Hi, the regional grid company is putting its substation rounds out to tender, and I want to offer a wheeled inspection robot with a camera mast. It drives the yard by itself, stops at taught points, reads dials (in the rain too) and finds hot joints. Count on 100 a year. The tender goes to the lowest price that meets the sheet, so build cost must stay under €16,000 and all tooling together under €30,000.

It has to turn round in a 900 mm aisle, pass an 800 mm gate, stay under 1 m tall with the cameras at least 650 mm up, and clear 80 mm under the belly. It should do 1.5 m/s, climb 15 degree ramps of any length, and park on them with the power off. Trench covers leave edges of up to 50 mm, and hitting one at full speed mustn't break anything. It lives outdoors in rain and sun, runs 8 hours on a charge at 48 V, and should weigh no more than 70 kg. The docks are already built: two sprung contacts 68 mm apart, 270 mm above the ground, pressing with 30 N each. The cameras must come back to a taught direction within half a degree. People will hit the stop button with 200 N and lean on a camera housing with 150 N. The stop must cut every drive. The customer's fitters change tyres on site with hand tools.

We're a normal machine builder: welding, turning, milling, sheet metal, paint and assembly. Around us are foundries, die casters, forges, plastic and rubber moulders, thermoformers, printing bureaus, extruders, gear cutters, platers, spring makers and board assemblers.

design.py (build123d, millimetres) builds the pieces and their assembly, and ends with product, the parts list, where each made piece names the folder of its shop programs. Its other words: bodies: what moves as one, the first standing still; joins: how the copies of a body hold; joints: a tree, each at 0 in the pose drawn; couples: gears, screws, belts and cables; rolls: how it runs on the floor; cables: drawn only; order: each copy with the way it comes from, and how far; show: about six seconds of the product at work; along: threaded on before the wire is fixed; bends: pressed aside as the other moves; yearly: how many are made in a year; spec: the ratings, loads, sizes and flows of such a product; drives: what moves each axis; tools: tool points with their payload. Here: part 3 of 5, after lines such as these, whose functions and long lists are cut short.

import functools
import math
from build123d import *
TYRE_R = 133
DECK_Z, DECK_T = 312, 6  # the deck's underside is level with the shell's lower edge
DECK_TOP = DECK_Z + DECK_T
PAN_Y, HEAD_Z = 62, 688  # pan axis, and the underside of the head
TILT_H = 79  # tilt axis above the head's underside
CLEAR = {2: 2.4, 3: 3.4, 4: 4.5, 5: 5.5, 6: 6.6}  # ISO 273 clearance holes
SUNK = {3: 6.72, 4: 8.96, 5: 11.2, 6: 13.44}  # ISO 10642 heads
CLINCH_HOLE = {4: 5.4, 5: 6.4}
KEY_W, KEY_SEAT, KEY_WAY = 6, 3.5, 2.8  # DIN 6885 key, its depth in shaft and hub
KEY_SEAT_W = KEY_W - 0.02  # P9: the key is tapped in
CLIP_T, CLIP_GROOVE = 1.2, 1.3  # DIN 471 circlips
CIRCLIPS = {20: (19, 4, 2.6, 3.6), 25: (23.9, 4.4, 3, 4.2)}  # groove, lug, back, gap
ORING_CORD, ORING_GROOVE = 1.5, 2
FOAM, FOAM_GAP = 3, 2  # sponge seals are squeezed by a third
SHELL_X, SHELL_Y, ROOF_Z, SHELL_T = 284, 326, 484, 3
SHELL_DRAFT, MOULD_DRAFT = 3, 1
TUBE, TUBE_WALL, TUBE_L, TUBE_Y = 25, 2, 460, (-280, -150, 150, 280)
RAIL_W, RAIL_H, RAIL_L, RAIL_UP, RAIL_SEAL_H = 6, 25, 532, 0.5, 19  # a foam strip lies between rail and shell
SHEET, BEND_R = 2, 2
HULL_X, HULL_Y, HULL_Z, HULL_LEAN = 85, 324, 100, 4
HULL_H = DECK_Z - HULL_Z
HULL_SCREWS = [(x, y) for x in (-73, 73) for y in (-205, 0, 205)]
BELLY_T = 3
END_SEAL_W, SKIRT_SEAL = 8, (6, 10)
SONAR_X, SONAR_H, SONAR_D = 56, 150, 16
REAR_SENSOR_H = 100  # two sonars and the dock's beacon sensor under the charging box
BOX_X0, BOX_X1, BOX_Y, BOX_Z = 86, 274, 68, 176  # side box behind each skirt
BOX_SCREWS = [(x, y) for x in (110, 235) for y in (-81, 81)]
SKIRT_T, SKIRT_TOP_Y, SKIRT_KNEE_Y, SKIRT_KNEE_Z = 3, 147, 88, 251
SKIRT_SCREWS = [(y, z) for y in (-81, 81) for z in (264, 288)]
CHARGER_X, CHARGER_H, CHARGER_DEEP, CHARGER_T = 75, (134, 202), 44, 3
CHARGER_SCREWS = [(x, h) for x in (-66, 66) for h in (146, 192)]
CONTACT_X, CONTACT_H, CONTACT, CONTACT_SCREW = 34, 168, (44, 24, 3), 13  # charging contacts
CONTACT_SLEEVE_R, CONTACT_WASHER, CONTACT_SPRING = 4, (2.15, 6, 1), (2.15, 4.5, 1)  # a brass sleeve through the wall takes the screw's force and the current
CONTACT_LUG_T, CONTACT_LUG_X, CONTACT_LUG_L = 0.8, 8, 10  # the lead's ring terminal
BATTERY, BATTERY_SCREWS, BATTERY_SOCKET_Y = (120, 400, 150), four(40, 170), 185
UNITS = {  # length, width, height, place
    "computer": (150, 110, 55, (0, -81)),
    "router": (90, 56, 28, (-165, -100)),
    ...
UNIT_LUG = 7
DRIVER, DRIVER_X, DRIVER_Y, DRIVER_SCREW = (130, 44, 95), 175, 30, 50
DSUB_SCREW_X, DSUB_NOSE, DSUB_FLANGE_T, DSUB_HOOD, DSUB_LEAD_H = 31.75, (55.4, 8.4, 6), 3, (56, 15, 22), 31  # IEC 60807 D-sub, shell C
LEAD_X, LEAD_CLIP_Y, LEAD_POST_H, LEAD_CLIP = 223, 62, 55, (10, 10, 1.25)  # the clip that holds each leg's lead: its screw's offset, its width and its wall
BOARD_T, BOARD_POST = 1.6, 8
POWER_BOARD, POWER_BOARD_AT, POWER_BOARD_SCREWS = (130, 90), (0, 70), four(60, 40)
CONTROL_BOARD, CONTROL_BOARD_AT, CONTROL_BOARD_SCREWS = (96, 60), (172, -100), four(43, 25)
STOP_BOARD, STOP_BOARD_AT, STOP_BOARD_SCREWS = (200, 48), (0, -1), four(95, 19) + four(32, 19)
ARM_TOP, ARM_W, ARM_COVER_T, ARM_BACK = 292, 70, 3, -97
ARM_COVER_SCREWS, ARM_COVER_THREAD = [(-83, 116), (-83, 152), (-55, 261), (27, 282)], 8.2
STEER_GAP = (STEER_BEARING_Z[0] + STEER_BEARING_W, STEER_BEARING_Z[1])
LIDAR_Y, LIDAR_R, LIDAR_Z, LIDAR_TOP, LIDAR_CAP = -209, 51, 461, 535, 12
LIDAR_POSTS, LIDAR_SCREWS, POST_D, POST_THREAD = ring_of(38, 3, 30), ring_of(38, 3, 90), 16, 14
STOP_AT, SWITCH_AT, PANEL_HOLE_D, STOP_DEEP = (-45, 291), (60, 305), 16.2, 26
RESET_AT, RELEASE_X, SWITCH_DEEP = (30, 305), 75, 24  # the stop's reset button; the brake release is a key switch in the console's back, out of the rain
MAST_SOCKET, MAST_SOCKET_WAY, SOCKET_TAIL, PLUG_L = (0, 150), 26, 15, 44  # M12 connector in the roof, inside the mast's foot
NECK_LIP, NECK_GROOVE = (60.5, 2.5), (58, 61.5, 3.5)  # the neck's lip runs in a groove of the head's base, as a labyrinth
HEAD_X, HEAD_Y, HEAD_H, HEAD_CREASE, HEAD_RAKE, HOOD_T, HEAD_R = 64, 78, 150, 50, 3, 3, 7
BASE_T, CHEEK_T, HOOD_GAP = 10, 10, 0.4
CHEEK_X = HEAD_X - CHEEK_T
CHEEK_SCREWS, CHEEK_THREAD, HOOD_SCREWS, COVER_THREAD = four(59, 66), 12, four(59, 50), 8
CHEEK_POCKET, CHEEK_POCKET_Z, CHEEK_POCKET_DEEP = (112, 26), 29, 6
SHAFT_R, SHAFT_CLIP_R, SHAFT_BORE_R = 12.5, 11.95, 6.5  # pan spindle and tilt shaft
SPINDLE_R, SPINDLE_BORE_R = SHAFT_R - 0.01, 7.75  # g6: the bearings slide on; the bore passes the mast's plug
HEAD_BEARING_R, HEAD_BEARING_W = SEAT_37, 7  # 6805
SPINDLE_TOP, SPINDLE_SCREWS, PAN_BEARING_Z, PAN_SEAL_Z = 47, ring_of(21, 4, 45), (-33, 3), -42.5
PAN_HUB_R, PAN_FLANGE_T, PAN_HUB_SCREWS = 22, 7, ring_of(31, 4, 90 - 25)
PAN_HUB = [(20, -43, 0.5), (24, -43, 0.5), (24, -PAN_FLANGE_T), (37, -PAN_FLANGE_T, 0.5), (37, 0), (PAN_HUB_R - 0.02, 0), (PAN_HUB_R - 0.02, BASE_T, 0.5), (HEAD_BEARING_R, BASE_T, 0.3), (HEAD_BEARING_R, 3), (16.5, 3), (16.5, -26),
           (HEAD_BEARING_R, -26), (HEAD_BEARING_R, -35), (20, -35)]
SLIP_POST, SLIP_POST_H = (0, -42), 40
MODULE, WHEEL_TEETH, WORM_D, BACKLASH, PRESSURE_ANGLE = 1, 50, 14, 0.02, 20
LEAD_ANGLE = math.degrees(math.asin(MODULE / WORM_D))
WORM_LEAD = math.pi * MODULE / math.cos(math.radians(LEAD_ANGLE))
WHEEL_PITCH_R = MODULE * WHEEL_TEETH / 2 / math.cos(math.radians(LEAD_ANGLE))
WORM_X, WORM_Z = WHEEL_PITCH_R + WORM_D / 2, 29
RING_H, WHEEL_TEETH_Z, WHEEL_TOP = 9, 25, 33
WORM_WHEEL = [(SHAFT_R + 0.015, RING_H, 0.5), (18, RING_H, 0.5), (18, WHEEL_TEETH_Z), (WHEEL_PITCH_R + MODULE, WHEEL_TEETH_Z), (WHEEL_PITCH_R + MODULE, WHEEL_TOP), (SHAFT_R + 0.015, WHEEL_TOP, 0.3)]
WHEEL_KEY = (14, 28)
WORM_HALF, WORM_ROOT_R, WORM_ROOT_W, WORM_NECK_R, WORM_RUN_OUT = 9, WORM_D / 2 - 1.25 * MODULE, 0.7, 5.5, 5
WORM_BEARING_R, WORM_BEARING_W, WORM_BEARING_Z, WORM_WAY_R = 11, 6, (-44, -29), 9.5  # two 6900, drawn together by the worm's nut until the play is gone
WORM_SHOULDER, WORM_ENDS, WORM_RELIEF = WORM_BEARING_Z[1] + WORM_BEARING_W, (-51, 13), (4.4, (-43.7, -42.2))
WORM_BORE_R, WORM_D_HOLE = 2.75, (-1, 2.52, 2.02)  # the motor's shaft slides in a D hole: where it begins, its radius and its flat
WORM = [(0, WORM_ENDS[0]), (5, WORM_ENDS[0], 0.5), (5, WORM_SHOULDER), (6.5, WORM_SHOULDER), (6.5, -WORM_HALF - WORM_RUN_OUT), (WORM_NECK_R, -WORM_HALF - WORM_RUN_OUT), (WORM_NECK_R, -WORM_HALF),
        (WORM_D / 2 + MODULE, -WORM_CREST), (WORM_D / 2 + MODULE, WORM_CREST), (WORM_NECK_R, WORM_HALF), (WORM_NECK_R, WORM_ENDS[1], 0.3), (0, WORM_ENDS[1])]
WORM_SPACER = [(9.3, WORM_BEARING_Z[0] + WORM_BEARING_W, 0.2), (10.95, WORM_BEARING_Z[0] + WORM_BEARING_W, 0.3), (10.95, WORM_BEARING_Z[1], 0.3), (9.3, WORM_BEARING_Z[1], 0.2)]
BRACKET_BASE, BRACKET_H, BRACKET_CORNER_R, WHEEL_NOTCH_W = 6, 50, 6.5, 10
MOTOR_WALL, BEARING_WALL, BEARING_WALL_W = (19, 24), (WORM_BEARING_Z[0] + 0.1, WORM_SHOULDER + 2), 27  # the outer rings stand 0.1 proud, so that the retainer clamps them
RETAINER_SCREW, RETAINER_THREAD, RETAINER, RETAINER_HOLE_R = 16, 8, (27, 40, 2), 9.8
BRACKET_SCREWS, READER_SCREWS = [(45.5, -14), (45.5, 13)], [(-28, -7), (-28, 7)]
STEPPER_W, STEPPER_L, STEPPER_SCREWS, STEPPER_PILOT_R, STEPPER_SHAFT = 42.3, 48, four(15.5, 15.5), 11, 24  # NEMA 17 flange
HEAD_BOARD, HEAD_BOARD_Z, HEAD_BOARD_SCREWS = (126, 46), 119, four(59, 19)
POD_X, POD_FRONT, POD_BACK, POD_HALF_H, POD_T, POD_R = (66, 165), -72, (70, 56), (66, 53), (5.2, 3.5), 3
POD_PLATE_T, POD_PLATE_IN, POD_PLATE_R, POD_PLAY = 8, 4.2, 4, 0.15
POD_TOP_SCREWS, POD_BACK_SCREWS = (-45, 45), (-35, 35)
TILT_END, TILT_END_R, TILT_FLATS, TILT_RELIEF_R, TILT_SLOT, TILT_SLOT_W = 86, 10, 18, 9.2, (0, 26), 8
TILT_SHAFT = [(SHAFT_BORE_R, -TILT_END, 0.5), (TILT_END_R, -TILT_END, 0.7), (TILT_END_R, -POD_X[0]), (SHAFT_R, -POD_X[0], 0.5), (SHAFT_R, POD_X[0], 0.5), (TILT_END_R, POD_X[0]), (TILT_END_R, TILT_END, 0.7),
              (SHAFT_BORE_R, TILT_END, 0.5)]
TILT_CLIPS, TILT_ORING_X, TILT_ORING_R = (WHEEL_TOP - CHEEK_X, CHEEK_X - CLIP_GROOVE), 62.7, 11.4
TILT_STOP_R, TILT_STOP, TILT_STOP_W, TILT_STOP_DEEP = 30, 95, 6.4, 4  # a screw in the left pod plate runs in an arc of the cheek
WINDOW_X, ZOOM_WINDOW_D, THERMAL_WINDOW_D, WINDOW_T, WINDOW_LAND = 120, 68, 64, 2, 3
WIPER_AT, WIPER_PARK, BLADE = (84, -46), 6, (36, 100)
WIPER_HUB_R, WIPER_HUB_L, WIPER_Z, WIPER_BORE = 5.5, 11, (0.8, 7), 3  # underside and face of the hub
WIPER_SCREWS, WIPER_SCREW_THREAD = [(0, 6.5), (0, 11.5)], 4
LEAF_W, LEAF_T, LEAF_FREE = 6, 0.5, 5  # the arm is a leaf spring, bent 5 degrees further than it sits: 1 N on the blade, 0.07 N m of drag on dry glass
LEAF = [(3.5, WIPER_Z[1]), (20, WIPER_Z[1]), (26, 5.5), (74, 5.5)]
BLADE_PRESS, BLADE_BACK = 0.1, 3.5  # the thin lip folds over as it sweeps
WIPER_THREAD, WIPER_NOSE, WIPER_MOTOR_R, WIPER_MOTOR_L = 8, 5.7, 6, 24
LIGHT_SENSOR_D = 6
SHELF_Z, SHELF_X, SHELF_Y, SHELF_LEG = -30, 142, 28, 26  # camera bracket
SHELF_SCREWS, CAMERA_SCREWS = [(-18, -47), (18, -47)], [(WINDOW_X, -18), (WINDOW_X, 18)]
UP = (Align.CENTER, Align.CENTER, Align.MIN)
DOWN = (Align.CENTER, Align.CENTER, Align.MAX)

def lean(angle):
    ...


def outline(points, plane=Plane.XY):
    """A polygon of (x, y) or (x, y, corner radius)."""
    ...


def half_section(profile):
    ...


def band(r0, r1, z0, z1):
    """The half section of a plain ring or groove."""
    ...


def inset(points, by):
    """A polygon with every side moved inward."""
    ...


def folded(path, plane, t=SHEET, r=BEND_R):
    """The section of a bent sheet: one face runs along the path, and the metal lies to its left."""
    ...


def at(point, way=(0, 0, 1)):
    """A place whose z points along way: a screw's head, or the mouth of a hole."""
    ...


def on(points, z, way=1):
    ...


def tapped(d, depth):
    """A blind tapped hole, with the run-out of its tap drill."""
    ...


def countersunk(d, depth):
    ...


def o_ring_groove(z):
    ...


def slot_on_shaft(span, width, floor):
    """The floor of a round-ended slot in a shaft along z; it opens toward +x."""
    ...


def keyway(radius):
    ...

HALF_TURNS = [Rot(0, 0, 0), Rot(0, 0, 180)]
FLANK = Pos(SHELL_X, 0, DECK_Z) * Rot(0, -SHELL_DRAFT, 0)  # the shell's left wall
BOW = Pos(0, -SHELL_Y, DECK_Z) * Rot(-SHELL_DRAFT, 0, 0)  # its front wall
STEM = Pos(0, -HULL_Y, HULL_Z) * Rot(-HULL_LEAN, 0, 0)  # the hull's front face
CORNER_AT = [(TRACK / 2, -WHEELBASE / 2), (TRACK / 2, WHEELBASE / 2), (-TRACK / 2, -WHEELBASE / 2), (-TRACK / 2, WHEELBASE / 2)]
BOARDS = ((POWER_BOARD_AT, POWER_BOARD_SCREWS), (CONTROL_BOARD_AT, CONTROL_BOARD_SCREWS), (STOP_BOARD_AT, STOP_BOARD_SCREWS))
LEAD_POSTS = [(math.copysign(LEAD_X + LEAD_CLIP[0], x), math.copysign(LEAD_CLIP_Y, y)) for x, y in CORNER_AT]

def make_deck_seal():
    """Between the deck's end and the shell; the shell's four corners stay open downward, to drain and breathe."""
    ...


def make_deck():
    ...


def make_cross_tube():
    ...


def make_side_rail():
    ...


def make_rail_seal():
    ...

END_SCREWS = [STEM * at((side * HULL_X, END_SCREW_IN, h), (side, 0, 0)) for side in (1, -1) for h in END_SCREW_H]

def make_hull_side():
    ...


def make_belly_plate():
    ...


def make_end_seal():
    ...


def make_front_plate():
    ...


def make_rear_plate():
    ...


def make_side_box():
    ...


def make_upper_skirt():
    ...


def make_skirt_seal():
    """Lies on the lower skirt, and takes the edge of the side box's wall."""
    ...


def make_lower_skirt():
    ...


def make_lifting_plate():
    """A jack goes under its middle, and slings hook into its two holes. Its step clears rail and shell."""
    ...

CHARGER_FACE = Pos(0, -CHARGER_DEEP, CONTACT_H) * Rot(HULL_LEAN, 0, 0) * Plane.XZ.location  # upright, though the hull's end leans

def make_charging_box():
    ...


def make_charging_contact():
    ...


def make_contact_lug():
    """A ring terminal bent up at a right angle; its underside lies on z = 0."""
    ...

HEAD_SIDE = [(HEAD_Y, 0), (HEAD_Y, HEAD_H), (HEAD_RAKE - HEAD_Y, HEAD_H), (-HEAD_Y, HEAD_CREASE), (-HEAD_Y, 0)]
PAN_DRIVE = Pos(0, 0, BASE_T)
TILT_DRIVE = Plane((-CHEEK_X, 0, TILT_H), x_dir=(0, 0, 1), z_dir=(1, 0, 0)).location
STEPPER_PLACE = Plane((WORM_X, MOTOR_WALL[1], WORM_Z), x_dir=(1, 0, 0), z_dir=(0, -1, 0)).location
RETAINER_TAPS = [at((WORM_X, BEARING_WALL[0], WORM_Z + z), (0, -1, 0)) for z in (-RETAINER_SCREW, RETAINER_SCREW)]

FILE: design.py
def make_pan_hub():
    with BuildPart() as hub:
        revolve(half_section(PAN_HUB), Axis.Z)
        with Locations(*on(PAN_HUB_SCREWS, 0)):
            Hole(CLEAR[4] / 2, PAN_FLANGE_T)
    return hub.part


BASE_TAPS = {3: READER_SCREWS + [SLIP_POST], 4: BRACKET_SCREWS + PAN_HUB_SCREWS}
BASE_COUNTERBORE = (8, 4.5)


def make_head_base():
    with BuildPart() as base:
        Box(2 * HEAD_X, 2 * (HEAD_Y - HOOD_T - HOOD_GAP), BASE_T, align=UP)
        Hole(PAN_HUB_R)
        revolve(band(NECK_GROOVE[0], NECK_GROOVE[1], 0, NECK_GROOVE[2]), Axis.Z, mode=Mode.SUBTRACT)
        for d, places in BASE_TAPS.items():
            with Locations(*on(places, BASE_T)):
                Hole(d / 2)
        with Locations(*on(CHEEK_SCREWS, 0, -1)):
            CounterBoreHole(CLEAR[4] / 2, BASE_COUNTERBORE[0] / 2, BASE_COUNTERBORE[1], BASE_T)
    return base.part


CHEEK_TOP = HEAD_H - HOOD_T
CHEEK_SIDE = inset([(y, z + HOOD_GAP, HEAD_R) if z == HEAD_H else (y, z) for y, z in HEAD_SIDE], HOOD_T + HOOD_GAP)
CHEEK_TAP_DEEP, CHEEK_RELIEF = 7.2, (16, 0.4)
CHEEK_BORE_R, CHEEK_LEAD_IN = SHAFT_R + 0.1, (0.6, 30)  # the tilt O-ring's bore, and the length and angle of its lead-in
CHEEK_TAPS = {  # places as (y, z) on the inner face
    1: {3: [(y, HEAD_BOARD_Z + z) for y, z in HEAD_BOARD_SCREWS]},
    -1: {3: [(-y, TILT_H + x) for x, y in READER_SCREWS], 4: [(-y, TILT_H + x) for x, y in BRACKET_SCREWS]},
}


def cheek(side):
    inward = (-side, 0, 0)
    with BuildPart() as wall:
        extrude(outline(CHEEK_SIDE, Plane.YZ.offset(side * CHEEK_X)), amount=CHEEK_T, dir=(side, 0, 0))
        split(bisect_by=Plane.XY.offset(BASE_T))
        with BuildSketch(Plane.YZ.offset(side * CHEEK_X)):
            with Locations((0, CHEEK_POCKET_Z)):
                RectangleRounded(*CHEEK_POCKET, 7)
        extrude(amount=side * CHEEK_POCKET_DEEP, mode=Mode.SUBTRACT)
        with Locations(at((side * CHEEK_X, 0, TILT_H), inward)):
            Hole(HEAD_BEARING_R, HEAD_BEARING_W)
            CounterBoreHole(CHEEK_BORE_R, CHEEK_RELIEF[0], HEAD_BEARING_W + CHEEK_RELIEF[1], CHEEK_T)
            with Locations((0, 0, -HEAD_BEARING_W - CHEEK_RELIEF[1])):
                Cone(CHEEK_BORE_R, CHEEK_BORE_R + CHEEK_LEAD_IN[0] * lean(CHEEK_LEAD_IN[1]), CHEEK_LEAD_IN[0], align=DOWN, mode=Mode.SUBTRACT)
        for d, places in CHEEK_TAPS[side].items():
            with Locations(*[at((side * CHEEK_X, y, z), inward) for y, z in places]):
                add(tapped(d, CHEEK_TAP_DEEP), mode=Mode.SUBTRACT)
        with Locations(*on([p for p in CHEEK_SCREWS if p[0] * side > 0], BASE_T, -1)):
            add(tapped(4, CHEEK_THREAD), mode=Mode.SUBTRACT)
        with Locations(*on([p for p in HOOD_SCREWS if p[0] * side > 0], CHEEK_TOP)):
            add(tapped(3, COVER_THREAD), mode=Mode.SUBTRACT)
    return wall.part


def tilt_stop_arc():
    with BuildSketch(Plane.YZ.offset(HEAD_X)) as arc:
        with BuildLine() as path:
            CenterArc((0, TILT_H), TILT_STOP_R, 90 - TILT_STOP, 2 * TILT_STOP)
        SlotArc(path.wire(), TILT_STOP_W)
    return arc.sketch


def make_left_cheek():
    with BuildPart() as wall:
        add(cheek(1))
        extrude(tilt_stop_arc(), amount=TILT_STOP_DEEP, dir=(-1, 0, 0), mode=Mode.SUBTRACT)
    return wall.part


def make_right_cheek():
    return cheek(-1)


def make_hood():
    with BuildPart() as hood:
        extrude(folded(HEAD_SIDE, Plane.YZ, HOOD_T, HEAD_R - HOOD_T), amount=HEAD_X, both=True)
        with Locations(*on(HOOD_SCREWS, HEAD_H)):
            add(countersunk(3, 5), mode=Mode.SUBTRACT)
    return hood.part


def make_worm_bracket():
    """It slides on its two screws to set the worm's mesh."""
    near, edge, far = WORM_X - STEPPER_W / 2, WORM_X - BEARING_WALL_W / 2, WORM_X + STEPPER_W / 2
    with BuildPart() as bracket:
        extrude(outline([(edge, BEARING_WALL[0]), (far, BEARING_WALL[0]), (far, MOTOR_WALL[1]), (near, MOTOR_WALL[1]), (near, MOTOR_WALL[0]), (edge, MOTOR_WALL[0], BRACKET_CORNER_R)]), amount=BRACKET_BASE)
        for (y0, y1), width in ((MOTOR_WALL, STEPPER_W), (BEARING_WALL, BEARING_WALL_W)):
            with Locations((WORM_X, (y0 + y1) / 2, 0)):
                Box(width, y1 - y0, BRACKET_H, align=UP)
        with Locations(STEPPER_PLACE * Rot(180, 0, 0)):
            Hole(STEPPER_PILOT_R + 0.05, 5)
            with Locations(*STEPPER_SCREWS):
                Hole(CLEAR[3] / 2, 5)
        with Locations((near, MOTOR_WALL[0], WORM_Z)):  # room for the wheel's teeth
            Box(STEPPER_W / 2, 5, WHEEL_NOTCH_W, align=(Align.MIN, Align.MIN, Align.CENTER), mode=Mode.SUBTRACT)
        with Locations(at((WORM_X, BEARING_WALL[0], WORM_Z), (0, -1, 0))):
            CounterBoreHole(WORM_WAY_R, WORM_BEARING_R, WORM_SHOULDER - BEARING_WALL[0], BEARING_WALL[1] - BEARING_WALL[0])
        with Locations(*RETAINER_TAPS):
            add(tapped(3, RETAINER_THREAD), mode=Mode.SUBTRACT)
        with Locations(*on(BRACKET_SCREWS, BRACKET_BASE)):
            Hole(CLEAR[4] / 2, BRACKET_BASE)
    return bracket.part


def make_bearing_retainer():
    with BuildPart() as plate:
        with BuildSketch():
            RectangleRounded(*RETAINER[:2], 4)
            Circle(RETAINER_HOLE_R, mode=Mode.SUBTRACT)
            with Locations((0, -RETAINER_SCREW), (0, RETAINER_SCREW)):
                Circle(CLEAR[3] / 2, mode=Mode.SUBTRACT)
        extrude(amount=RETAINER[2])
    return plate.part


def make_worm_spacer():
    with BuildPart() as spacer:
        revolve(half_section(WORM_SPACER), Axis.Z)
    return spacer.part


def make_worm():
    """Single start, right hand; a gap faces the wheel at the middle of its length."""
    tip, (start, r, flat) = WORM_D / 2 + MODULE + 0.2, WORM_D_HOLE
    flare = (tip - WORM_ROOT_R) * lean(PRESSURE_ANGLE) + WORM_ROOT_W / 2
    with BuildPart(mode=Mode.PRIVATE) as groove:
        with BuildLine() as path:
            Helix(WORM_LEAD, WORM_LEAD, WORM_D / 2)
        sweep(outline([(WORM_ROOT_R, -WORM_ROOT_W / 2), (tip, -flare), (tip, flare), (WORM_ROOT_R, WORM_ROOT_W / 2)], Plane.XZ), path.line, is_frenet=True)
    with BuildPart() as worm:
        revolve(half_section(WORM), Axis.Z)
        for turn in range(-4, 4):
            with Locations((0, 0, (turn + 0.25) * WORM_LEAD)):
                add(groove.part, mode=Mode.SUBTRACT)
        revolve(band(WORM_RELIEF[0], 6, *WORM_RELIEF[1]), Axis.Z, mode=Mode.SUBTRACT)
        revolve(band(0, WORM_BORE_R, WORM_ENDS[0], start), Axis.Z, mode=Mode.SUBTRACT)
        with BuildSketch(Plane.XY.offset(start)):
            Circle(r)
            with Locations((flat + r, 0)):
                Rectangle(2 * r, 2 * r, mode=Mode.SUBTRACT)
        extrude(amount=WORM_ENDS[1] - start, mode=Mode.SUBTRACT)
    return worm.part


def wheel_teeth(z, twist):
    """Involute teeth, one of them centred on +x."""
    base_r = WHEEL_PITCH_R * math.cos(math.radians(PRESSURE_ANGLE))
    involute = lambda r: math.tan(math.acos(base_r / r)) - math.acos(base_r / r)
    half = lambda r: math.pi / 2 / WHEEL_TEETH - BACKLASH / 2 / WHEEL_PITCH_R + involute(WHEEL_PITCH_R) - involute(r)
    radii = (WHEEL_PITCH_R - 1.25 * MODULE, WHEEL_PITCH_R, WHEEL_PITCH_R + MODULE)
    spot = lambda k, r, way: Vector(r, 0, z).rotate(Axis.Z, twist + math.degrees(2 * math.pi * k / WHEEL_TEETH + way * half(r)))
    edges = []
    for k in range(WHEEL_TEETH):
        edges += [Edge.make_three_point_arc(*(spot(k, r, -1) for r in radii)), Edge.make_line(spot(k, radii[2], -1), spot(k, radii[2], 1)),
                  Edge.make_three_point_arc(*(spot(k, r, 1) for r in radii[::-1])), Edge.make_line(spot(k, radii[0], 1), spot(k + 1, radii[0], -1))]
    return Face(Wire(edges))


def make_worm_wheel():
    twist = math.degrees((WHEEL_TOP - WORM_Z) * lean(LEAD_ANGLE) / WHEEL_PITCH_R)
    with BuildPart() as wheel:
        loft([wheel_teeth(WHEEL_TEETH_Z, -twist), wheel_teeth(WHEEL_TOP, twist)], ruled=True)
        revolve(half_section([(0, RING_H), WORM_WHEEL[1], WORM_WHEEL[2], (0, WHEEL_TEETH_Z)]), Axis.Z)
        (r, z0, c0), (_, z1, c1) = WORM_WHEEL[0], WORM_WHEEL[-1]
        revolve(half_section([(0, z0), (r + c0, z0), (r, z0 + c0), (r, z1 - c1), (r + c1, z1), (0, z1)]), Axis.Z, mode=Mode.SUBTRACT)
        extrude(keyway(SHAFT_R), amount=WHEEL_TOP, dir=(0, 0, 1), mode=Mode.SUBTRACT)
    return wheel.part


def stepper_block(z0, z1):
    with BuildPart() as block:
        with Locations((0, 0, z0)):
            Box(STEPPER_W, STEPPER_W, z1 - z0, align=UP)
        chamfer(block.edges().filter_by(Axis.Z), 4.5)
    return block.part

def make_stepper_caps():
    with BuildPart() as caps:
        add([stepper_block(-8, 0), stepper_block(-STEPPER_L, 9 - STEPPER_L)])
        Cylinder(STEPPER_PILOT_R, 2, align=UP)
        with Locations((0, 0, 2)):
            Hole(2.6, 9)
        with Locations(*STEPPER_SCREWS):
            Hole(1.5, 4.5)
    return caps.part


def make_stepper_stator():
    return stepper_block(9 - STEPPER_L, -8)


def make_stepper_shaft():
    with BuildPart() as shaft:
        revolve(half_section([(0, -6.8), (2.5, -6.8), (2.5, STEPPER_SHAFT, 0.3), (0, STEPPER_SHAFT)]), Axis.Z)
        with Locations((0, 3, STEPPER_SHAFT)):
            Box(5, 2, 15, align=DOWN, mode=Mode.SUBTRACT)
    return shaft.part


def make_encoder_ring():
    with BuildPart() as ring:
        revolve(half_section([(SHAFT_R + 0.03, 0), (14.3, 0), (14.3, 2), (18, 2), (18, RING_H), (SHAFT_R + 0.03, RING_H)]), Axis.Z)
    return ring.part


def make_encoder_reader():
    with BuildPart() as reader:
        extrude(outline([(-32, -11, 2), (-19, -11), (-19, 11), (-32, 11, 2)]), amount=7)
        with Locations(*on(READER_SCREWS, 7)):
            Hole(CLEAR[3] / 2)
    return reader.part


def make_slip_ring_body():
    with BuildPart() as body:
        revolve(half_section([(0, SPINDLE_TOP - 24), (SPINDLE_BORE_R - 0.03, SPINDLE_TOP - 24), (SPINDLE_BORE_R - 0.03, SPINDLE_TOP), (10, SPINDLE_TOP), (10, SPINDLE_TOP + 2), (3.1, SPINDLE_TOP + 2),
                              (3.1, SPINDLE_TOP - 20), (0, SPINDLE_TOP - 20)]), Axis.Z)
    return body.part


def make_slip_ring_rotor():
    top = BASE_T + SLIP_POST_H
    with BuildPart() as rotor:
        revolve(band(0, 3, SPINDLE_TOP - 19.8, top + 4), Axis.Z)
        with BuildSketch(Plane.XY.offset(top)):  # its torque arm
            SlotCenterPoint((0, SLIP_POST[1] / 2), (0, 0), 9)
            with Locations(SLIP_POST):
                Circle(CLEAR[3] / 2, mode=Mode.SUBTRACT)
        extrude(amount=2)
    return rotor.part


TILT_KEY = [z - CHEEK_X for z in WHEEL_KEY]
TILT_RELIEF = (POD_X[0] + POD_PLATE_T - 2.5, POD_X[0] + POD_PLATE_T - 0.5)


def make_tilt_shaft():
    with BuildPart() as shaft:
        revolve(half_section(TILT_SHAFT), Axis.Z)
        for z in TILT_CLIPS:
            revolve(band(SHAFT_CLIP_R, 14, z, z + CLIP_GROOVE), Axis.Z, mode=Mode.SUBTRACT)
        for way in (1, -1):
            revolve(band(TILT_ORING_R, 14, *o_ring_groove(way * TILT_ORING_X)), Axis.Z, mode=Mode.SUBTRACT)
            revolve(band(TILT_RELIEF_R, 14, way * TILT_RELIEF[0], way * TILT_RELIEF[1]), Axis.Z, mode=Mode.SUBTRACT)
            with Locations((TILT_FLATS / 2 + 2, 0, way * (POD_X[0] + 15))):
                Box(4, 20, 30, mode=Mode.SUBTRACT)
        extrude(slot_on_shaft(TILT_KEY, KEY_SEAT_W, SHAFT_R - KEY_SEAT), amount=10, mode=Mode.SUBTRACT)
        extrude(slot_on_shaft(TILT_SLOT, TILT_SLOT_W, 0), amount=15, mode=Mode.SUBTRACT)
    return shaft.part


def pod_section(x, wall=0, r=0, front=POD_FRONT):
    """The pod's outline at x, wall inside its outer face, as (y, z, corner radius)."""
    f = (x - POD_X[0]) / (POD_X[1] - POD_X[0])
    back, half = (a + (b - a) * f - wall for a, b in (POD_BACK, POD_HALF_H))
    return [(front + wall, -half, r), (back, -half, r), (back, half, r), (front + wall, half, r)]


POD_PLATE = pod_section(POD_X[0], POD_PLATE_IN, POD_PLATE_R)
POD_REBATE = pod_section(POD_X[0], POD_PLATE_IN - POD_PLAY, POD_PLATE_R + POD_PLAY)
POD_SCREW_X = POD_X[0] + POD_PLATE_T / 2


def pod_screws(side, wall):
    (_, _, _), (back, _, _), (_, top, _), _ = pod_section(POD_X[0], wall)
    return [at((side * POD_SCREW_X, y, top)) for y in POD_TOP_SCREWS] + [at((side * POD_SCREW_X, back, z), (0, 1, 0)) for z in POD_BACK_SCREWS]


def pod_plate(side):
    face = Plane.YZ.offset(side * POD_X[0])
    with BuildPart() as plate:
        with BuildSketch(face):
            add(outline(POD_PLATE))
            with BuildSketch(mode=Mode.SUBTRACT):  # D hole for the tilt shaft
                Circle(TILT_END_R + 0.03)
                with Locations((0, TILT_FLATS / 2 + 5.03)):
                    Rectangle(20, 10, mode=Mode.SUBTRACT)
            with Locations(*SHELF_SCREWS):
                Circle(2, mode=Mode.SUBTRACT)
        extrude(amount=side * POD_PLATE_T)
        with Locations(*pod_screws(side, POD_PLATE_IN)):
            add(tapped(3, COVER_THREAD), mode=Mode.SUBTRACT)
    return plate.part


TILT_STOP_SCREW = at((POD_X[0] + POD_PLATE_T, 0, TILT_STOP_R), (1, 0, 0))


def make_left_pod_plate():
    with BuildPart() as plate:
        add(pod_plate(1))
        with Locations(TILT_STOP_SCREW):
            Hole(3, POD_PLATE_T)
    return plate.part


def make_right_pod_plate():
    return pod_plate(-1)


def pod_ring(side, x, *sizes):
    return outline(pod_section(x, *sizes), Plane.YZ.offset(side * x))


POD_SLOPE = (POD_X[1] - POD_X[0]) * lean(1.5 * MOULD_DRAFT)


def pod_outside(side, stock=0):
    """As cast it has stock on its rim and front, and the front has draft."""
    x0, x1 = POD_X[0] - stock, POD_X[1]
    with BuildPart() as body:
        loft([pod_ring(side, x0, 0, 0, POD_FRONT - (stock + POD_SLOPE) * bool(stock)), pod_ring(side, x1, 0, 0, POD_FRONT - stock)], ruled=True)
        fillet(body.edges().filter_by(lambda e: side * e.center().X > x0 + 1), POD_R)
    return body.part


def pod_inside(side):
    with BuildPart() as room:
        loft([pod_ring(side, POD_X[0], POD_T[0], 5), pod_ring(side, POD_X[1] - POD_T[1], POD_T[1], 5, POD_FRONT + POD_T[0] - POD_T[1] + POD_SLOPE)], ruled=True)
        fillet(room.faces().sort_by(Axis.X)[-(side > 0)].edges(), POD_R)
    return room.part


def pod_front(x, z):
    return Plane((x, POD_FRONT, z), x_dir=(1, 0, 0), z_dir=(0, -1, 0)).location


WIPER, LIGHT_SENSOR = pod_front(*WIPER_AT), pod_front(-WIPER_AT[0], WIPER_AT[1])


def pod(side, window_d, fitting, fitting_d):
    with BuildPart() as cover:
        add(pod_outside(side))
        add(pod_inside(side), mode=Mode.SUBTRACT)
        extrude(outline(POD_REBATE, Plane.YZ.offset(side * POD_X[0])), amount=POD_PLATE_T, dir=(side, 0, 0), mode=Mode.SUBTRACT)
        with Locations(pod_front(side * WINDOW_X, 0)):
            CounterBoreHole(window_d / 2 - WINDOW_LAND, window_d / 2 + POD_PLAY, WINDOW_T, 9)
        with Locations(fitting):
            Hole(fitting_d / 2, 9)
        with Locations(*pod_screws(side, 1)):
            add(countersunk(3, 5), mode=Mode.SUBTRACT)
    return cover.part


def make_zoom_pod():
    return pod(1, ZOOM_WINDOW_D, WIPER, WIPER_THREAD)


def make_thermal_pod():
    return pod(-1, THERMAL_WINDOW_D, LIGHT_SENSOR, LIGHT_SENSOR_D + 0.2)


def make_camera_bracket():
    x = POD_X[0] + POD_PLATE_T
    with BuildPart() as bracket:
        extrude(folded([(SHELF_X, SHELF_Z), (x, SHELF_Z), (x, SHELF_Z - SHELF_LEG)], Plane.XZ), amount=SHELF_Y, both=True)
        with Locations(*[at((x, y, z), (-1, 0, 0)) for y, z in SHELF_SCREWS]):
            Hole(CLEAR[4] / 2, SHEET)
        with Locations(*on(CAMERA_SCREWS, SHELF_Z)):
            Hole(CLEAR[3] / 2, SHEET)
    return bracket.part


def camera(front, back, lens_r):
    with BuildPart() as block:
        with Locations((0, (front + back) / 2, 0)):
            Box(44, back - front, -2 * SHELF_Z)
        chamfer(block.edges().filter_by(Axis.Y), 2)
        with Locations(at((0, POD_FRONT + 7, 0), (0, -1, 0))):
            Cylinder(lens_r, front - POD_FRONT - 7, align=DOWN)
            Hole(lens_r - 2, 2)
        with Locations((0, back, 0)):
            Box(16, 6, 8)  # socket
        with Locations(*on([(0, y) for _, y in CAMERA_SCREWS], SHELF_Z, -1)):
            Hole(1.5, 6)
    return block.part


def make_zoom_camera():
    return camera(-48, 32, 21)


def make_thermal_camera():
    return camera(-28, 28, 20)


def make_wiper_motor():
    back = -WIPER_NOSE - WIPER_MOTOR_L
    with BuildPart() as case:
        revolve(half_section([(1.55, 0), (WIPER_THREAD / 2, 0), (WIPER_THREAD / 2, -WIPER_NOSE), (WIPER_MOTOR_R, -WIPER_NOSE), (WIPER_MOTOR_R, back, 0.5), (0, back), (0, -12), (1.55, -12)]), Axis.Z)
    return case.part


def make_wiper_shaft():
    with BuildPart() as shaft:
        revolve(band(0, WIPER_BORE / 2 - 0.01, -11.8, WIPER_Z[1]), Axis.Z)
        with Locations((2, 0, 0)):
            Box(2, 4, 8, align=UP, mode=Mode.SUBTRACT)
    return shaft.part


WIPER_SET = at((WIPER_HUB_R, 0, 4), (1, 0, 0))  # the set screw bears on the shaft's flat


def make_wiper_hub():
    under, face = WIPER_Z
    with BuildPart() as hub:
        with BuildSketch(Plane.XY.offset(under)):
            SlotCenterPoint((0, WIPER_HUB_L / 2), (0, 0), 2 * WIPER_HUB_R)
        extrude(amount=face - under)
        with Locations((0, 0, face)):
            Hole(WIPER_BORE / 2)
        with Locations(*on(WIPER_SCREWS, face)):
            add(tapped(2, WIPER_SCREW_THREAD), mode=Mode.SUBTRACT)
        with Locations(WIPER_SET):
            Hole(1.5, WIPER_HUB_R)
    return hub.part


def make_wiper_arm():
    with BuildPart() as arm:
        extrude(folded(LEAF, Plane.YZ, LEAF_T, 4 * LEAF_T), amount=LEAF_W / 2, both=True)
        with Locations(*on(WIPER_SCREWS, WIPER_Z[1] + LEAF_T)):
            Hole(CLEAR[2] / 2, LEAF_T)
    return arm.part


def make_wiper_backing():
    """The rubber's spine, with the rocking saddle that clips on the arm's tip."""
    middle, seat = sum(BLADE) / 2, LEAF[-1][1]
    with BuildPart() as backing:
        with Locations((0, middle, BLADE_BACK)):
            Box(4, BLADE[1] - BLADE[0], 1, align=UP)
            Box(LEAF_W + 2, 12, seat + LEAF_T + 1 - BLADE_BACK, align=UP)
        with Locations((0, middle, seat)):
            Box(LEAF_W, 12, LEAF_T, align=UP, mode=Mode.SUBTRACT)
    return backing.part


def make_wiper_blade():
    half = [(0.25, -BLADE_PRESS), (0.3, 1.2), (1.2, 1.7), (0.25, 1.9), (0.25, 2.4), (1.5, 2.4), (1.5, BLADE_BACK)]  # lip, neck and back
    with BuildPart() as blade:
        extrude(outline(half + [(-x, z) for x, z in half[::-1]], Plane.XZ.offset(-BLADE[0])), amount=BLADE[1] - BLADE[0], dir=(0, 1, 0))
    return blade.part


# ================================================================ circuit boards
def bare_board(size, screws):
    with BuildPart() as board:
        with BuildSketch():
            RectangleRounded(*size, 2)
            with Locations(*screws):
                Circle(1.6, mode=Mode.SUBTRACT)
        extrude(amount=BOARD_T)
    return board.part


def make_power_board():
    return bare_board(POWER_BOARD, POWER_BOARD_SCREWS)


def make_control_board():
    return bare_board(CONTROL_BOARD, CONTROL_BOARD_SCREWS)


def make_stop_board():
    return bare_board(STOP_BOARD, STOP_BOARD_SCREWS)


def make_head_board():
    return bare_board(HEAD_BOARD, HEAD_BOARD_SCREWS)


# ================================================================ bought units
SOCKET_H, LUG_T = 6, 3


def socket_places(length, count):
    return [length * ((k + 0.5) / count - 0.5) for k in range(count)]


def cased_unit(name, sockets, fins=0):
    """A box with a lug at each end and a row of keyed sockets along its top."""
    length, width, height, _ = UNITS[name]
    with BuildPart() as case:
        Box(length, width, height, align=UP)
        fillet(case.edges().filter_by(Axis.Z), 3)
        Box(length + 4 * UNIT_LUG, 16, LUG_T, align=UP)
        with Locations(*on([(-length / 2 - UNIT_LUG, 0), (length / 2 + UNIT_LUG, 0)], LUG_T)):
            Hole(CLEAR[4] / 2, LUG_T)
        if fins:
            with Locations(*[(0, way * (14 + 7 * k), height) for way in (1, -1) for k in range(fins)]):
                Box(length, 4, 8, align=DOWN, mode=Mode.SUBTRACT)
        if sockets:
            with Locations(*[(x, 0, height) for x in socket_places(length, sockets)]):
                Box(10, 14, SOCKET_H, align=UP)
    return case.part


SOCKETS = {"computer": 4, "router": 8, "converter": 4, "contactor": 3, "safety relay": 3}


def make_computer():
    return cased_unit("computer", SOCKETS["computer"], 6)


def make_router():
    return cased_unit("router", SOCKETS["router"])


def make_converter():
    return cased_unit("converter", SOCKETS["converter"], 2)


def make_contactor():
    return cased_unit("contactor", SOCKETS["contactor"])


def make_safety_relay():
    return cased_unit("safety relay", SOCKETS["safety relay"])


DSUB_SCREWS = [(-DSUB_SCREW_X, 0), (DSUB_SCREW_X, 0)]


def dsub_outline(play):
    """The D shape keys the plug."""
    x, y = (size / 2 + play for size in DSUB_NOSE[:2])
    return [(-x, y, 2), (2 * y * lean(10) - x, -y, 2), (x - 2 * y * lean(10), -y, 2), (x, y, 2)]


def make_console_socket():
    height = UNITS["console socket"][2]
    with BuildPart() as case:
        add(cased_unit("console socket", 0))
        extrude(outline(dsub_outline(0.1), Plane.XY.offset(height)), amount=-DSUB_NOSE[2] - 0.5, mode=Mode.SUBTRACT)
        with Locations(*on(DSUB_SCREWS, height)):
            Hole(1.5, 6)
    return case.part


def make_console_plug():
    """Its loom leaves the hood toward +x."""
    with BuildPart() as plug:
        Box(UNITS["console socket"][0] - 2, DSUB_HOOD[1], DSUB_FLANGE_T, align=UP)
        Box(*DSUB_HOOD, align=UP)
        extrude(outline(dsub_outline(0)), amount=-DSUB_NOSE[2])
        with Locations(*on(DSUB_SCREWS, DSUB_FLANGE_T)):
            Hole(CLEAR[3] / 2, DSUB_FLANGE_T)
    return plug.part


def make_servo_driver():
    with BuildPart() as case:
        Box(*DRIVER, align=UP)
        with Locations(*[(x, way * DRIVER[1] / 2, 0) for way in (1, -1) for x in socket_places(DRIVER[0] - 20, 5)]):
            Box(14, 8, DRIVER[2], align=UP, mode=Mode.SUBTRACT)
        with Locations(*[(x, 0, DRIVER[2]) for x in socket_places(DRIVER[0] - 10, 5)]):
            Box(18, 24, SOCKET_H, align=UP)
        with Locations(*on([(-DRIVER_SCREW, 0), (DRIVER_SCREW, 0)], 0, -1)):
            Hole(2, 8)
    return case.part


def make_battery():
    with BuildPart() as pack:
        Box(*BATTERY, align=UP)
        fillet(pack.edges().filter_by(Axis.Z), 6)
        with Locations((0, BATTERY_SOCKET_Y, BATTERY[2])):
            Box(80, 20, SOCKET_H, align=UP)  # keyed sockets for drives, logic, precharge, CAN, switch and charger
        with Locations(*on(BATTERY_SCREWS, 0, -1)):
            Hole(3, 12)
    return pack.part


def make_lidar_body():
    with BuildPart() as body:
        revolve(half_section([(0, LIDAR_Z), (LIDAR_R, LIDAR_Z), (LIDAR_R, 486), (0, 486)]), Axis.Z)
        with Locations(*on(LIDAR_SCREWS, LIDAR_Z, -1)):
            Hole(2, 8)
    return body.part


def make_lidar_window():
    return ring(0, LIDAR_R - 0.5, 486, LIDAR_TOP - LIDAR_CAP)


def make_lidar_cap():
    with BuildPart() as cap:
        revolve(outline([(0, LIDAR_TOP - LIDAR_CAP), (LIDAR_R, LIDAR_TOP - LIDAR_CAP), (LIDAR_R, LIDAR_TOP, 3), (0, LIDAR_TOP)], Plane.XZ), Axis.Z)
    return cap.part


def make_antenna():
    with BuildPart() as puck:
        revolve(outline([(0, -14), (6, -14), (6, 0), (24, 0), (21, 25, 5), (0, 25)], Plane.XZ), Axis.Z)
    return puck.part


def make_sonar():
    with BuildPart() as sensor:
        revolve(half_section([(0, -22), (SONAR_D / 2, -22), (SONAR_D / 2, 0), (11, 0), (11, 7, 2), (0, 7)]), Axis.Z)
    return sensor.part


def make_stop_button_body():
    with BuildPart() as body:
        revolve(half_section([(0, -9.5), (8, -9.5), (8, 0), (10, 0), (10, 5, 1), (0, 5)]), Axis.Z)
        with Locations((0, 0, -9.5)):
            Box(11, 11, STOP_DEEP - 9.5, align=DOWN)  # contact block
    return body.part


def make_stop_button_head():
    with BuildPart() as head:
        revolve(outline([(0, 5), (6.5, 5), (6.5, 13), (15, 13, 1.5), (15, 27, 7), (0, 27)], Plane.XZ), Axis.Z)
    return head.part


def make_main_switch():
    with BuildPart() as switch:
        revolve(half_section([(0, -SWITCH_DEEP), (8, -SWITCH_DEEP), (8, 0), (10, 0), (10, 2, 1), (6, 2), (6, 3), (0, 3)]), Axis.Z)
    return switch.part


def make_release_switch():
    with BuildPart() as switch:
        revolve(half_section([(0, -SWITCH_DEEP), (8, -SWITCH_DEEP), (8, 0), (10, 0), (10, 5, 1), (5.5, 5), (5.5, 4.5), (0, 4.5)]), Axis.Z)
        with Locations((0, 0, 4.5)):
            Box(1.5, 7, 12, align=DOWN, mode=Mode.SUBTRACT)  # keyhole
    return switch.part


def make_service_socket():
    with BuildPart() as socket:  # IEC 61076-2, M12, with its screw cap on
        revolve(half_section([(0, -SOCKET_TAIL), (8, -SOCKET_TAIL), (8, 0), (10, 0), (10, 3, 0.4), (7.5, 3), (7.5, 9, 0.8), (0, 9)]), Axis.Z)
    return socket.part


def make_mast_socket():
    with BuildPart() as socket:  # IEC 61076-2-101, M12 A
        revolve(half_section([(0, -SOCKET_TAIL), (8, -SOCKET_TAIL), (8, 0), (10, 0), (10, 4, 0.4), (6, 4), (6, -5), (0, -5)]), Axis.Z)
    return socket.part


def make_mast_plug():
    with BuildPart() as plug:
        revolve(half_section([(0, -4), (6, -4, 0.5), (6, 4), (7.5, 4), (7.5, 32), (4.5, PLUG_L), (0, PLUG_L)]), Axis.Z)
    return plug.part


def make_light_sensor():
    return ring(0, LIGHT_SENSOR_D / 2, -9, 0)


# ================================================================ standard parts
@functools.cache
def ring(r0, r1, z0, z1):
    with BuildPart() as part:
        revolve(band(r0, r1, z0, z1), Axis.Z)
    return part.part


def socket_screw(head, d, length, across, top, deep):
    with BuildPart() as screw:
        revolve(half_section([(0, -length), (d / 2, -length, 0.1 * d), *head, (0, top)]), Axis.Z)
        with BuildSketch(Plane.XY.offset(top)):
            RegularPolygon(across / 2, 6, major_radius=False)
        extrude(amount=-deep, mode=Mode.SUBTRACT)
    return screw.part


@functools.cache
def make_cap_screw(d, length):
    r, across = {2: (1.9, 1.5), 3: (2.75, 2.5), 4: (3.5, 3), 5: (4.25, 4), 6: (5, 5)}[d]
    return socket_screw([(d / 2, 0), (r, 0), (r, d, 0.1 * d)], d, length, across, d, 0.55 * d)


@functools.cache
def make_button_screw(d, length):
    r, across = {3: (2.85, 2), 4: (3.8, 2.5), 5: (4.75, 3), 6: (5.25, 4)}[d]
    return socket_screw([(d / 2, 0), (r, 0), (r, 0.1 * d), (0.8 * r, 0.36 * d), (0.48 * r, 0.55 * d)], d, length, across, 0.55 * d, 0.33 * d)


@functools.cache
def make_sunk_screw(d, length):
    return socket_screw([(d / 2, (d - SUNK[d]) / 2), (SUNK[d] / 2, 0)], d, length, {3: 2, 4: 2.5, 5: 3, 6: 4}[d], 0, 0.38 * d)


@functools.cache
def make_set_screw(d, length):
    return socket_screw([(d / 2, 0)], d, length, d / 2, 0, 0.4 * d)


@functools.cache
def make_tapping_screw():
    with BuildPart() as screw:
        revolve(half_section([(0, -13), (0.4, -13), (1.75, -10.2), (1.75, 0), (3.3, 0), (3.3, 2.9, 1.1), (0, 2.9)]), Axis.Z)
    return screw.part


@functools.cache
def make_nut(d, across, height):
    with BuildPart() as nut:
        with BuildSketch():
            RegularPolygon(across / 2, 6, major_radius=False)
            Circle(d / 2, mode=Mode.SUBTRACT)
        extrude(amount=height)
    return nut.part


@functools.cache
def make_clinch_nut(d):
    shank, body = CLINCH_HOLE[d] / 2, {4: 3.95, 5: 4.35}[d]
    with BuildPart() as nut:
        revolve(half_section([(d / 2, -0.9), (shank, -0.9), (shank, 0), (body, 0), (body, 2), (d / 2, 2)]), Axis.Z)
    return nut.part


@functools.cache
def make_standoff(length):
    """Male below, female above."""
    with BuildPart() as standoff:
        with BuildSketch():
            RegularPolygon(2.75, 6, major_radius=False)
        extrude(amount=length)
        Cylinder(1.5, 5.5, align=DOWN)
        with Locations((0, 0, length)):
            Hole(1.5, 6)
    return standoff.part


@functools.cache
def make_key(length):
    with BuildPart() as key:
        with BuildSketch():
            SlotOverall(length, KEY_W)
        extrude(amount=KEY_W)
        chamfer(key.faces().sort_by(Axis.Z)[0].edges() + key.faces().sort_by(Axis.Z)[-1].edges(), 0.3)
    return key.part


@functools.cache
def make_circlip(shaft):
    groove, lug, back, gap = CIRCLIPS[shaft]
    inner, across = groove / 2, gap / 2 + 2
    with BuildPart() as clip:
        with BuildSketch() as flat:
            with Locations((0, 0.2 * back)):
                Circle(inner + 0.8 * back)
            with Locations((-across, -0.6 * inner), (across, -0.6 * inner)):
                Rectangle(4, inner + lug, align=(Align.CENTER, Align.MAX))
            Circle(inner + lug, mode=Mode.INTERSECT)
            Circle(inner, mode=Mode.SUBTRACT)
            Rectangle(gap, inner + 2 * lug, align=(Align.CENTER, Align.MAX), mode=Mode.SUBTRACT)
            fillet(flat.vertices(), 0.15 * back)
            down = math.sqrt((inner + lug - 2) ** 2 - across ** 2)
            with Locations((-across, -down), (across, -down)):
                Circle(1, mode=Mode.SUBTRACT)
        extrude(amount=CLIP_T)
    return clip.part


@functools.cache
def make_grommet(hole, bore, plate):
    r = hole / 2
    with BuildPart() as grommet:
        revolve(half_section([(bore / 2, -2, 1), (r + 3, -2, 1), (r + 3, 0), (r, 0), (r, plate), (r + 3, plate), (r + 3, plate + 2, 1), (bore / 2, plate + 2, 1)]), Axis.Z)
    return grommet.part


@functools.cache
def make_o_ring(bore_r):
    with BuildPart() as o_ring:
        Torus(bore_r + ORING_CORD / 2, ORING_CORD / 2)
    return o_ring.part


@functools.cache
def make_shaft_seal(d, outer, w=7):
    """The air side lies on z = 0."""
    r, h = d / 2, (outer - d) / 2
    case = [(0.93, 0), (1, 0.1), (1, 0.9), (0.93, 1), (0.72, 1), (0.72, 0.28)]
    lip = [(0.3, 0.28), (0.3, 0.95), (0.23, 0.95), (0, 0.72), (0.205, 0.28), (0.22, 0)]
    with BuildPart() as seal:
        revolve(half_section([(r + a * h, b * w) for a, b in case] + [(r + a * w, b * w) for a, b in lip]), Axis.Z)
    return seal.part


BEARINGS = {"6004": (20, 27, 42, 12), "6005": (25, 32, 47, 12), "6805": (25, 28.8, 37, 7), "6900": (10, 13.6, 22, 6)}  # bore, inner ring, outside, width


def make_inner_ring(size):
    bore, middle, _, width = BEARINGS[size]
    return ring(bore / 2, middle / 2, 0, width)


@functools.cache
def make_outer_ring(size):
    """With its balls and shields, which stand back from the faces."""
    _, middle, outer, width = BEARINGS[size]
    land = outer / 2 - (outer - middle) / 4.5
    with BuildPart() as part:
        revolve(half_section([(middle / 2 + 0.05, 0.3), (land, 0.3), (land, 0), (outer / 2, 0), (outer / 2, width), (land, width), (land, width - 0.3), (middle / 2 + 0.05, width - 0.3)]), Axis.Z)
    return part.part


# taper roller bearing 32005, to its data sheet; the outer ring's back lies on z = 0
TAPER_BORE = 25  # bore
TAPER_OD = 47  # outside diameter
TAPER_T = 15  # width in all, back to back
TAPER_B = 15  # width of the inner ring
TAPER_CW = 11.5  # width of the outer ring
TAPER_RI = 0.6  # inner ring: corner radius at the back, smallest
TAPER_RO = 0.6  # outer ring: corner radius at the back, smallest
TAPER_ROLLER = 5.2  # roller diameter, middle
TAPER_N = 19  # rollers
TAPER_ANGLE = 15.996  # outer raceway from the axis
TAPER_LEAN = 13.995  # roller axis from the shaft's axis
TAPER_APEX = -65.17  # height where the cones meet
TAPER_S = 74.429  # from there to the roller's middle


def make_taper_outer_ring():
    slope = math.tan(math.radians(TAPER_ANGLE))
    with BuildPart() as ring:
        Cylinder(TAPER_OD / 2, TAPER_CW, align=(Align.CENTER, Align.CENTER, Align.MIN))
        fillet(ring.edges().filter_by(GeomType.CIRCLE).sort_by(Axis.Z)[0], TAPER_RO)
        Cone(0.04 - TAPER_APEX * slope, 0.04 + (TAPER_CW - TAPER_APEX) * slope, TAPER_CW, align=(Align.CENTER, Align.CENTER, Align.MIN), mode=Mode.SUBTRACT)
    return ring.part


def make_taper_inner_ring():
    half = math.radians(TAPER_ANGLE - TAPER_LEAN)  # the roller's own taper
    slope = math.tan(math.radians(TAPER_LEAN) - half)
    long = 0.68 * TAPER_B
    low, high = TAPER_T - 0.87 * TAPER_B, TAPER_T - 0.19 * TAPER_B  # the raceway lies between two ribs
    r_low, r_high = (low - TAPER_APEX) * slope + 0.05, (high - TAPER_APEX) * slope + 0.05
    cage = (TAPER_BORE + TAPER_OD) / 4 + 0.2 * TAPER_ROLLER
    flare = 0.41 * TAPER_B * math.tan(math.radians(TAPER_LEAN))
    with BuildPart() as ring:
        with Locations((0, 0, (low + high) / 2)):
            Cone(cage - flare, cage + flare, 0.82 * TAPER_B)
            Cone(cage - flare - 0.12 * TAPER_ROLLER, cage + flare - 0.12 * TAPER_ROLLER, 0.82 * TAPER_B, mode=Mode.SUBTRACT)
        with Locations(*[Rot(0, 0, 360 * k / TAPER_N) * Pos(0, 0, TAPER_APEX) * Rot(0, TAPER_LEAN, 0) * Pos(0, 0, TAPER_S) for k in range(TAPER_N)]):
            Cone((TAPER_S - long / 2) * math.tan(half), (TAPER_S + long / 2) * math.tan(half), long)
        with BuildSketch(Plane.XZ):
            Polygon((TAPER_BORE / 2, TAPER_T - TAPER_B), (r_low + 0.12 * TAPER_ROLLER, TAPER_T - TAPER_B), (r_low + 0.12 * TAPER_ROLLER, low), (r_low, low), (r_high, high),
                    (r_high + 0.35 * TAPER_ROLLER, high), (r_high + 0.35 * TAPER_ROLLER, TAPER_T), (TAPER_BORE / 2, TAPER_T), align=None)
        revolve(axis=Axis.Z)
        fillet(ring.edges().filter_by(GeomType.CIRCLE).group_by(Axis.Z)[-1].sort_by(SortBy.RADIUS)[0], TAPER_RI)
    return ring.part


# ================================================================ where things stand
CORNERS = [Pos(x, y, 0) * HALF_TURNS[x < 0] for x, y in CORNER_AT]  # x points outward
CORNER_NAMES = ["front left", "rear left", "front right", "rear right"]
STEERS = [corner * Pos(0, 0, DECK_Z) for corner in CORNERS]
WHEELS = [corner * Plane((0, 0, TYRE_R), x_dir=(0, 0, 1), z_dir=(1, 0, 0)).location for corner in CORNERS]
DRIVERS = [Pos(math.copysign(DRIVER_X, x), math.copysign(DRIVER_Y, y), BOX_Z + SHEET) for x, y in CORNER_AT]
ENDS = [turn * STEM for turn in HALF_TURNS]
BOWS = [turn * BOW for turn in HALF_TURNS]
CONTACTS = [ENDS[1] * CHARGER_FACE * Pos(x, 0) for x in (-CONTACT_X, CONTACT_X)]
SONARS = [end * at((x, 0, h), (0, -1, 0)) for end, h in zip(ENDS, (SONAR_H, REAR_SENSOR_H)) for x in (-SONAR_X, SONAR_X)]
DOCK_SENSOR = ENDS[1] * at((0, 0, REAR_SENSOR_H), (0, -1, 0))
RAILS = [turn * FLANK * Pos(-SHELL_T - FOAM_GAP - RAIL_W / 2, 0, RAIL_UP) for turn in HALF_TURNS]
LIDAR = Pos(0, LIDAR_Y, 0)
HEAD = Pos(0, PAN_Y, HEAD_Z)
PODS = HEAD * Pos(0, 0, TILT_H)
TILT_AXLE = HEAD * TILT_DRIVE * Pos(0, 0, CHEEK_X)
DRIVES = [HEAD * PAN_DRIVE, HEAD * TILT_DRIVE]
SIDES = [PODS, PODS * HALF_TURNS[1]]
WIPER_ARM = PODS * WIPER * Rot(0, 0, WIPER_PARK)
UNIT_AT = {name: Pos(x, y, DECK_TOP) for name, (_, _, _, (x, y)) in UNITS.items()}
POWER_BOARD_PLACE, CONTROL_BOARD_PLACE, STOP_BOARD_PLACE = (Pos(x, y, DECK_TOP + BOARD_POST) for (x, y), _ in BOARDS)
FLIP = Rot(180, 0, 0)
CONSOLE_PLUG = UNIT_AT["console socket"] * Pos(0, 0, UNITS["console socket"][2])
LEAD_CLIPS = [Pos(math.copysign(LEAD_X, x), y, DECK_TOP + LEAD_POST_H) * HALF_TURNS[x < 0] for x, y in LEAD_POSTS]
CONTACT_STUDS = [contact * HALF_TURNS[k] * Pos(x, 0, -CHARGER_T) * FLIP for x in (CONTACT_SCREW, -CONTACT_SCREW) for k, contact in enumerate(CONTACTS)]  # inside the wall; the first two take the leads
CONTACT_SEATS = [stud * Pos(0, 0, CONTACT_WASHER[2] + CONTACT_LUG_T * (k < 2)) for k, stud in enumerate(CONTACT_STUDS)]
TAPER_SEATS = [Pos(0, 0, STEER_GAP[0]) * FLIP, Pos(0, 0, STEER_GAP[1])]


def each(frames, places, shape):
    """A copy at every place in every frame, frame by frame."""
    return [frame * place * shape for frame in frames for place in places]


def up(*heights):
    return [Pos(0, 0, z) for z in heights]


def key_seat(radius, span):
    return Plane((radius - KEY_SEAT, 0, sum(span) / 2), x_dir=(0, 0, 1), z_dir=(1, 0, 0)).location


if __name__ == "__main__":
    HERE = [Location()]
    ARM_FACES = [at((x, way * (ARM_W / 2 + ARM_COVER_T), z), (0, way, 0)) for way in (-1, 1) for x, z in ARM_COVER_SCREWS]
    UPRIGHT = Plane.YZ.location
    assembly = Compound(children=[
        # frame and hull
        Pos(0, 0, DECK_Z) * make_deck(),  # Deck-1
        *each(HERE, [Pos(0, y, DECK_TOP + TUBE / 2) for y in TUBE_Y], make_cross_tube()),  # Cross tube
        *each(RAILS, HERE, make_side_rail()),  # Side rail
        *each(RAILS, HERE, make_rail_seal()),  # Rail seal
        *each(HALF_TURNS, up(DECK_Z), make_deck_seal()),  # Deck seal
        *each(HALF_TURNS, HERE, make_hull_side()),  # Hull side
        *each(HALF_TURNS, on(HULL_SCREWS[3:], HULL_Z + SHEET) + on(HULL_SCREWS[3:], DECK_Z - SHEET, -1), make_clinch_nut(5)),  # Hull nut
        *each(HERE, on(HULL_SCREWS, DECK_TOP), make_button_screw(5, 12)),  # Hull screw
        ENDS[0] * make_front_plate(),  # Front plate-1
        ENDS[1] * make_rear_plate(),  # Rear plate-1
        *each(HALF_TURNS, [place * Pos(0, 0, -2 * SHEET) * FLIP for place in END_SCREWS], make_clinch_nut(4)),  # End nut
        *each(HALF_TURNS, END_SCREWS, make_button_screw(4, 8)),  # End screw
        *each([Pos(0, 0, DECK_Z - FOAM / 2) * turn for turn in HALF_TURNS], [Pos(0, HULL_H * lean(HULL_LEAN) + SHEET / 2 - HULL_Y)], make_end_seal()),  # Upper end seal
        *each([Pos(0, 0, HULL_Z + FOAM / 2) * turn for turn in HALF_TURNS], [Pos(0, END_SEAL_W / 2 - HULL_Y)], make_end_seal()),  # Lower end seal
        *each(SONARS, HERE, make_sonar()),  # Sonar
        DOCK_SENSOR * make_sonar(),  # Dock sensor-1
        *each([*SONARS, DOCK_SENSOR], [Pos(0, 0, -SHEET) * FLIP], make_nut(16, 19, 3)),  # Sonar nut
        ENDS[1] * make_charging_box(),  # Charging box-1
        *each(ENDS[1:], [at((x, SHEET, h), (0, 1, 0)) for x, h in CHARGER_SCREWS], make_tapping_screw()),  # Charging box screw
        *each(CONTACTS, HERE, make_charging_contact()),  # Charging contact
        *each(CONTACTS, [Pos(x, 0, CONTACT[2]) for x in (-CONTACT_SCREW, CONTACT_SCREW)], make_sunk_screw(4, 16)),  # Contact screw
        *each(CONTACT_STUDS, HERE, ring(CONTACT_WASHER[0], CONTACT_SLEEVE_R, -CHARGER_T, 0)),  # Contact sleeve
        *each(CONTACT_STUDS, HERE, ring(*CONTACT_WASHER[:2], 0, CONTACT_WASHER[2])),  # Contact washer
        *each(CONTACT_STUDS[:2], up(CONTACT_WASHER[2]), make_contact_lug()),  # Contact lug
        *each(CONTACT_SEATS, HERE, ring(*CONTACT_SPRING[:2], 0, CONTACT_SPRING[2])),  # Contact spring washer
        *each(CONTACT_SEATS, up(CONTACT_SPRING[2]), make_nut(4, 7, 3.2)),  # Contact nut
        Pos(0, 0, HULL_Z - BELLY_T) * make_belly_plate(),  # Belly plate-1
        *each(HERE, on(HULL_SCREWS, HULL_Z - BELLY_T, -1), make_button_screw(5, 10)),  # Belly screw

        Pos(0, 0, HULL_Z) * make_battery(),  # Battery-1
        *each(HERE, on(BATTERY_SCREWS, HULL_Z - BELLY_T, -1), make_button_screw(6, 12)),  # Battery screw
        *each(HALF_TURNS, HERE, make_side_box()),  # Side box
        *each(HALF_TURNS, [at((BOX_X1 - SHEET, y, z), (-1, 0, 0)) for y, z in SKIRT_SCREWS], make_clinch_nut(4)),  # Side box nut
        *each(HALF_TURNS, on(BOX_SCREWS, DECK_Z - SHEET, -1), make_button_screw(5, 8)),  # Side box screw
        *each(HALF_TURNS, HERE, make_lower_skirt()),  # Lower skirt
        *each(HALF_TURNS, [Pos(0, way * (BOX_Y - SHEET / 2)) for way in (-1, 1)], make_skirt_seal()),  # Skirt seal
        *each(HALF_TURNS, [Pos(BOX_X1 + SHEET, 0, 0) * UPRIGHT], make_upper_skirt()),  # Upper skirt
        *each(HALF_TURNS, [at((BOX_X1 + SHEET + SKIRT_T, y, z), (1, 0, 0)) for y, z in SKIRT_SCREWS], make_button_screw(4, 10)),  # Skirt screw
        *each(HALF_TURNS, up(DECK_Z), make_lifting_plate()),  # Lifting plate
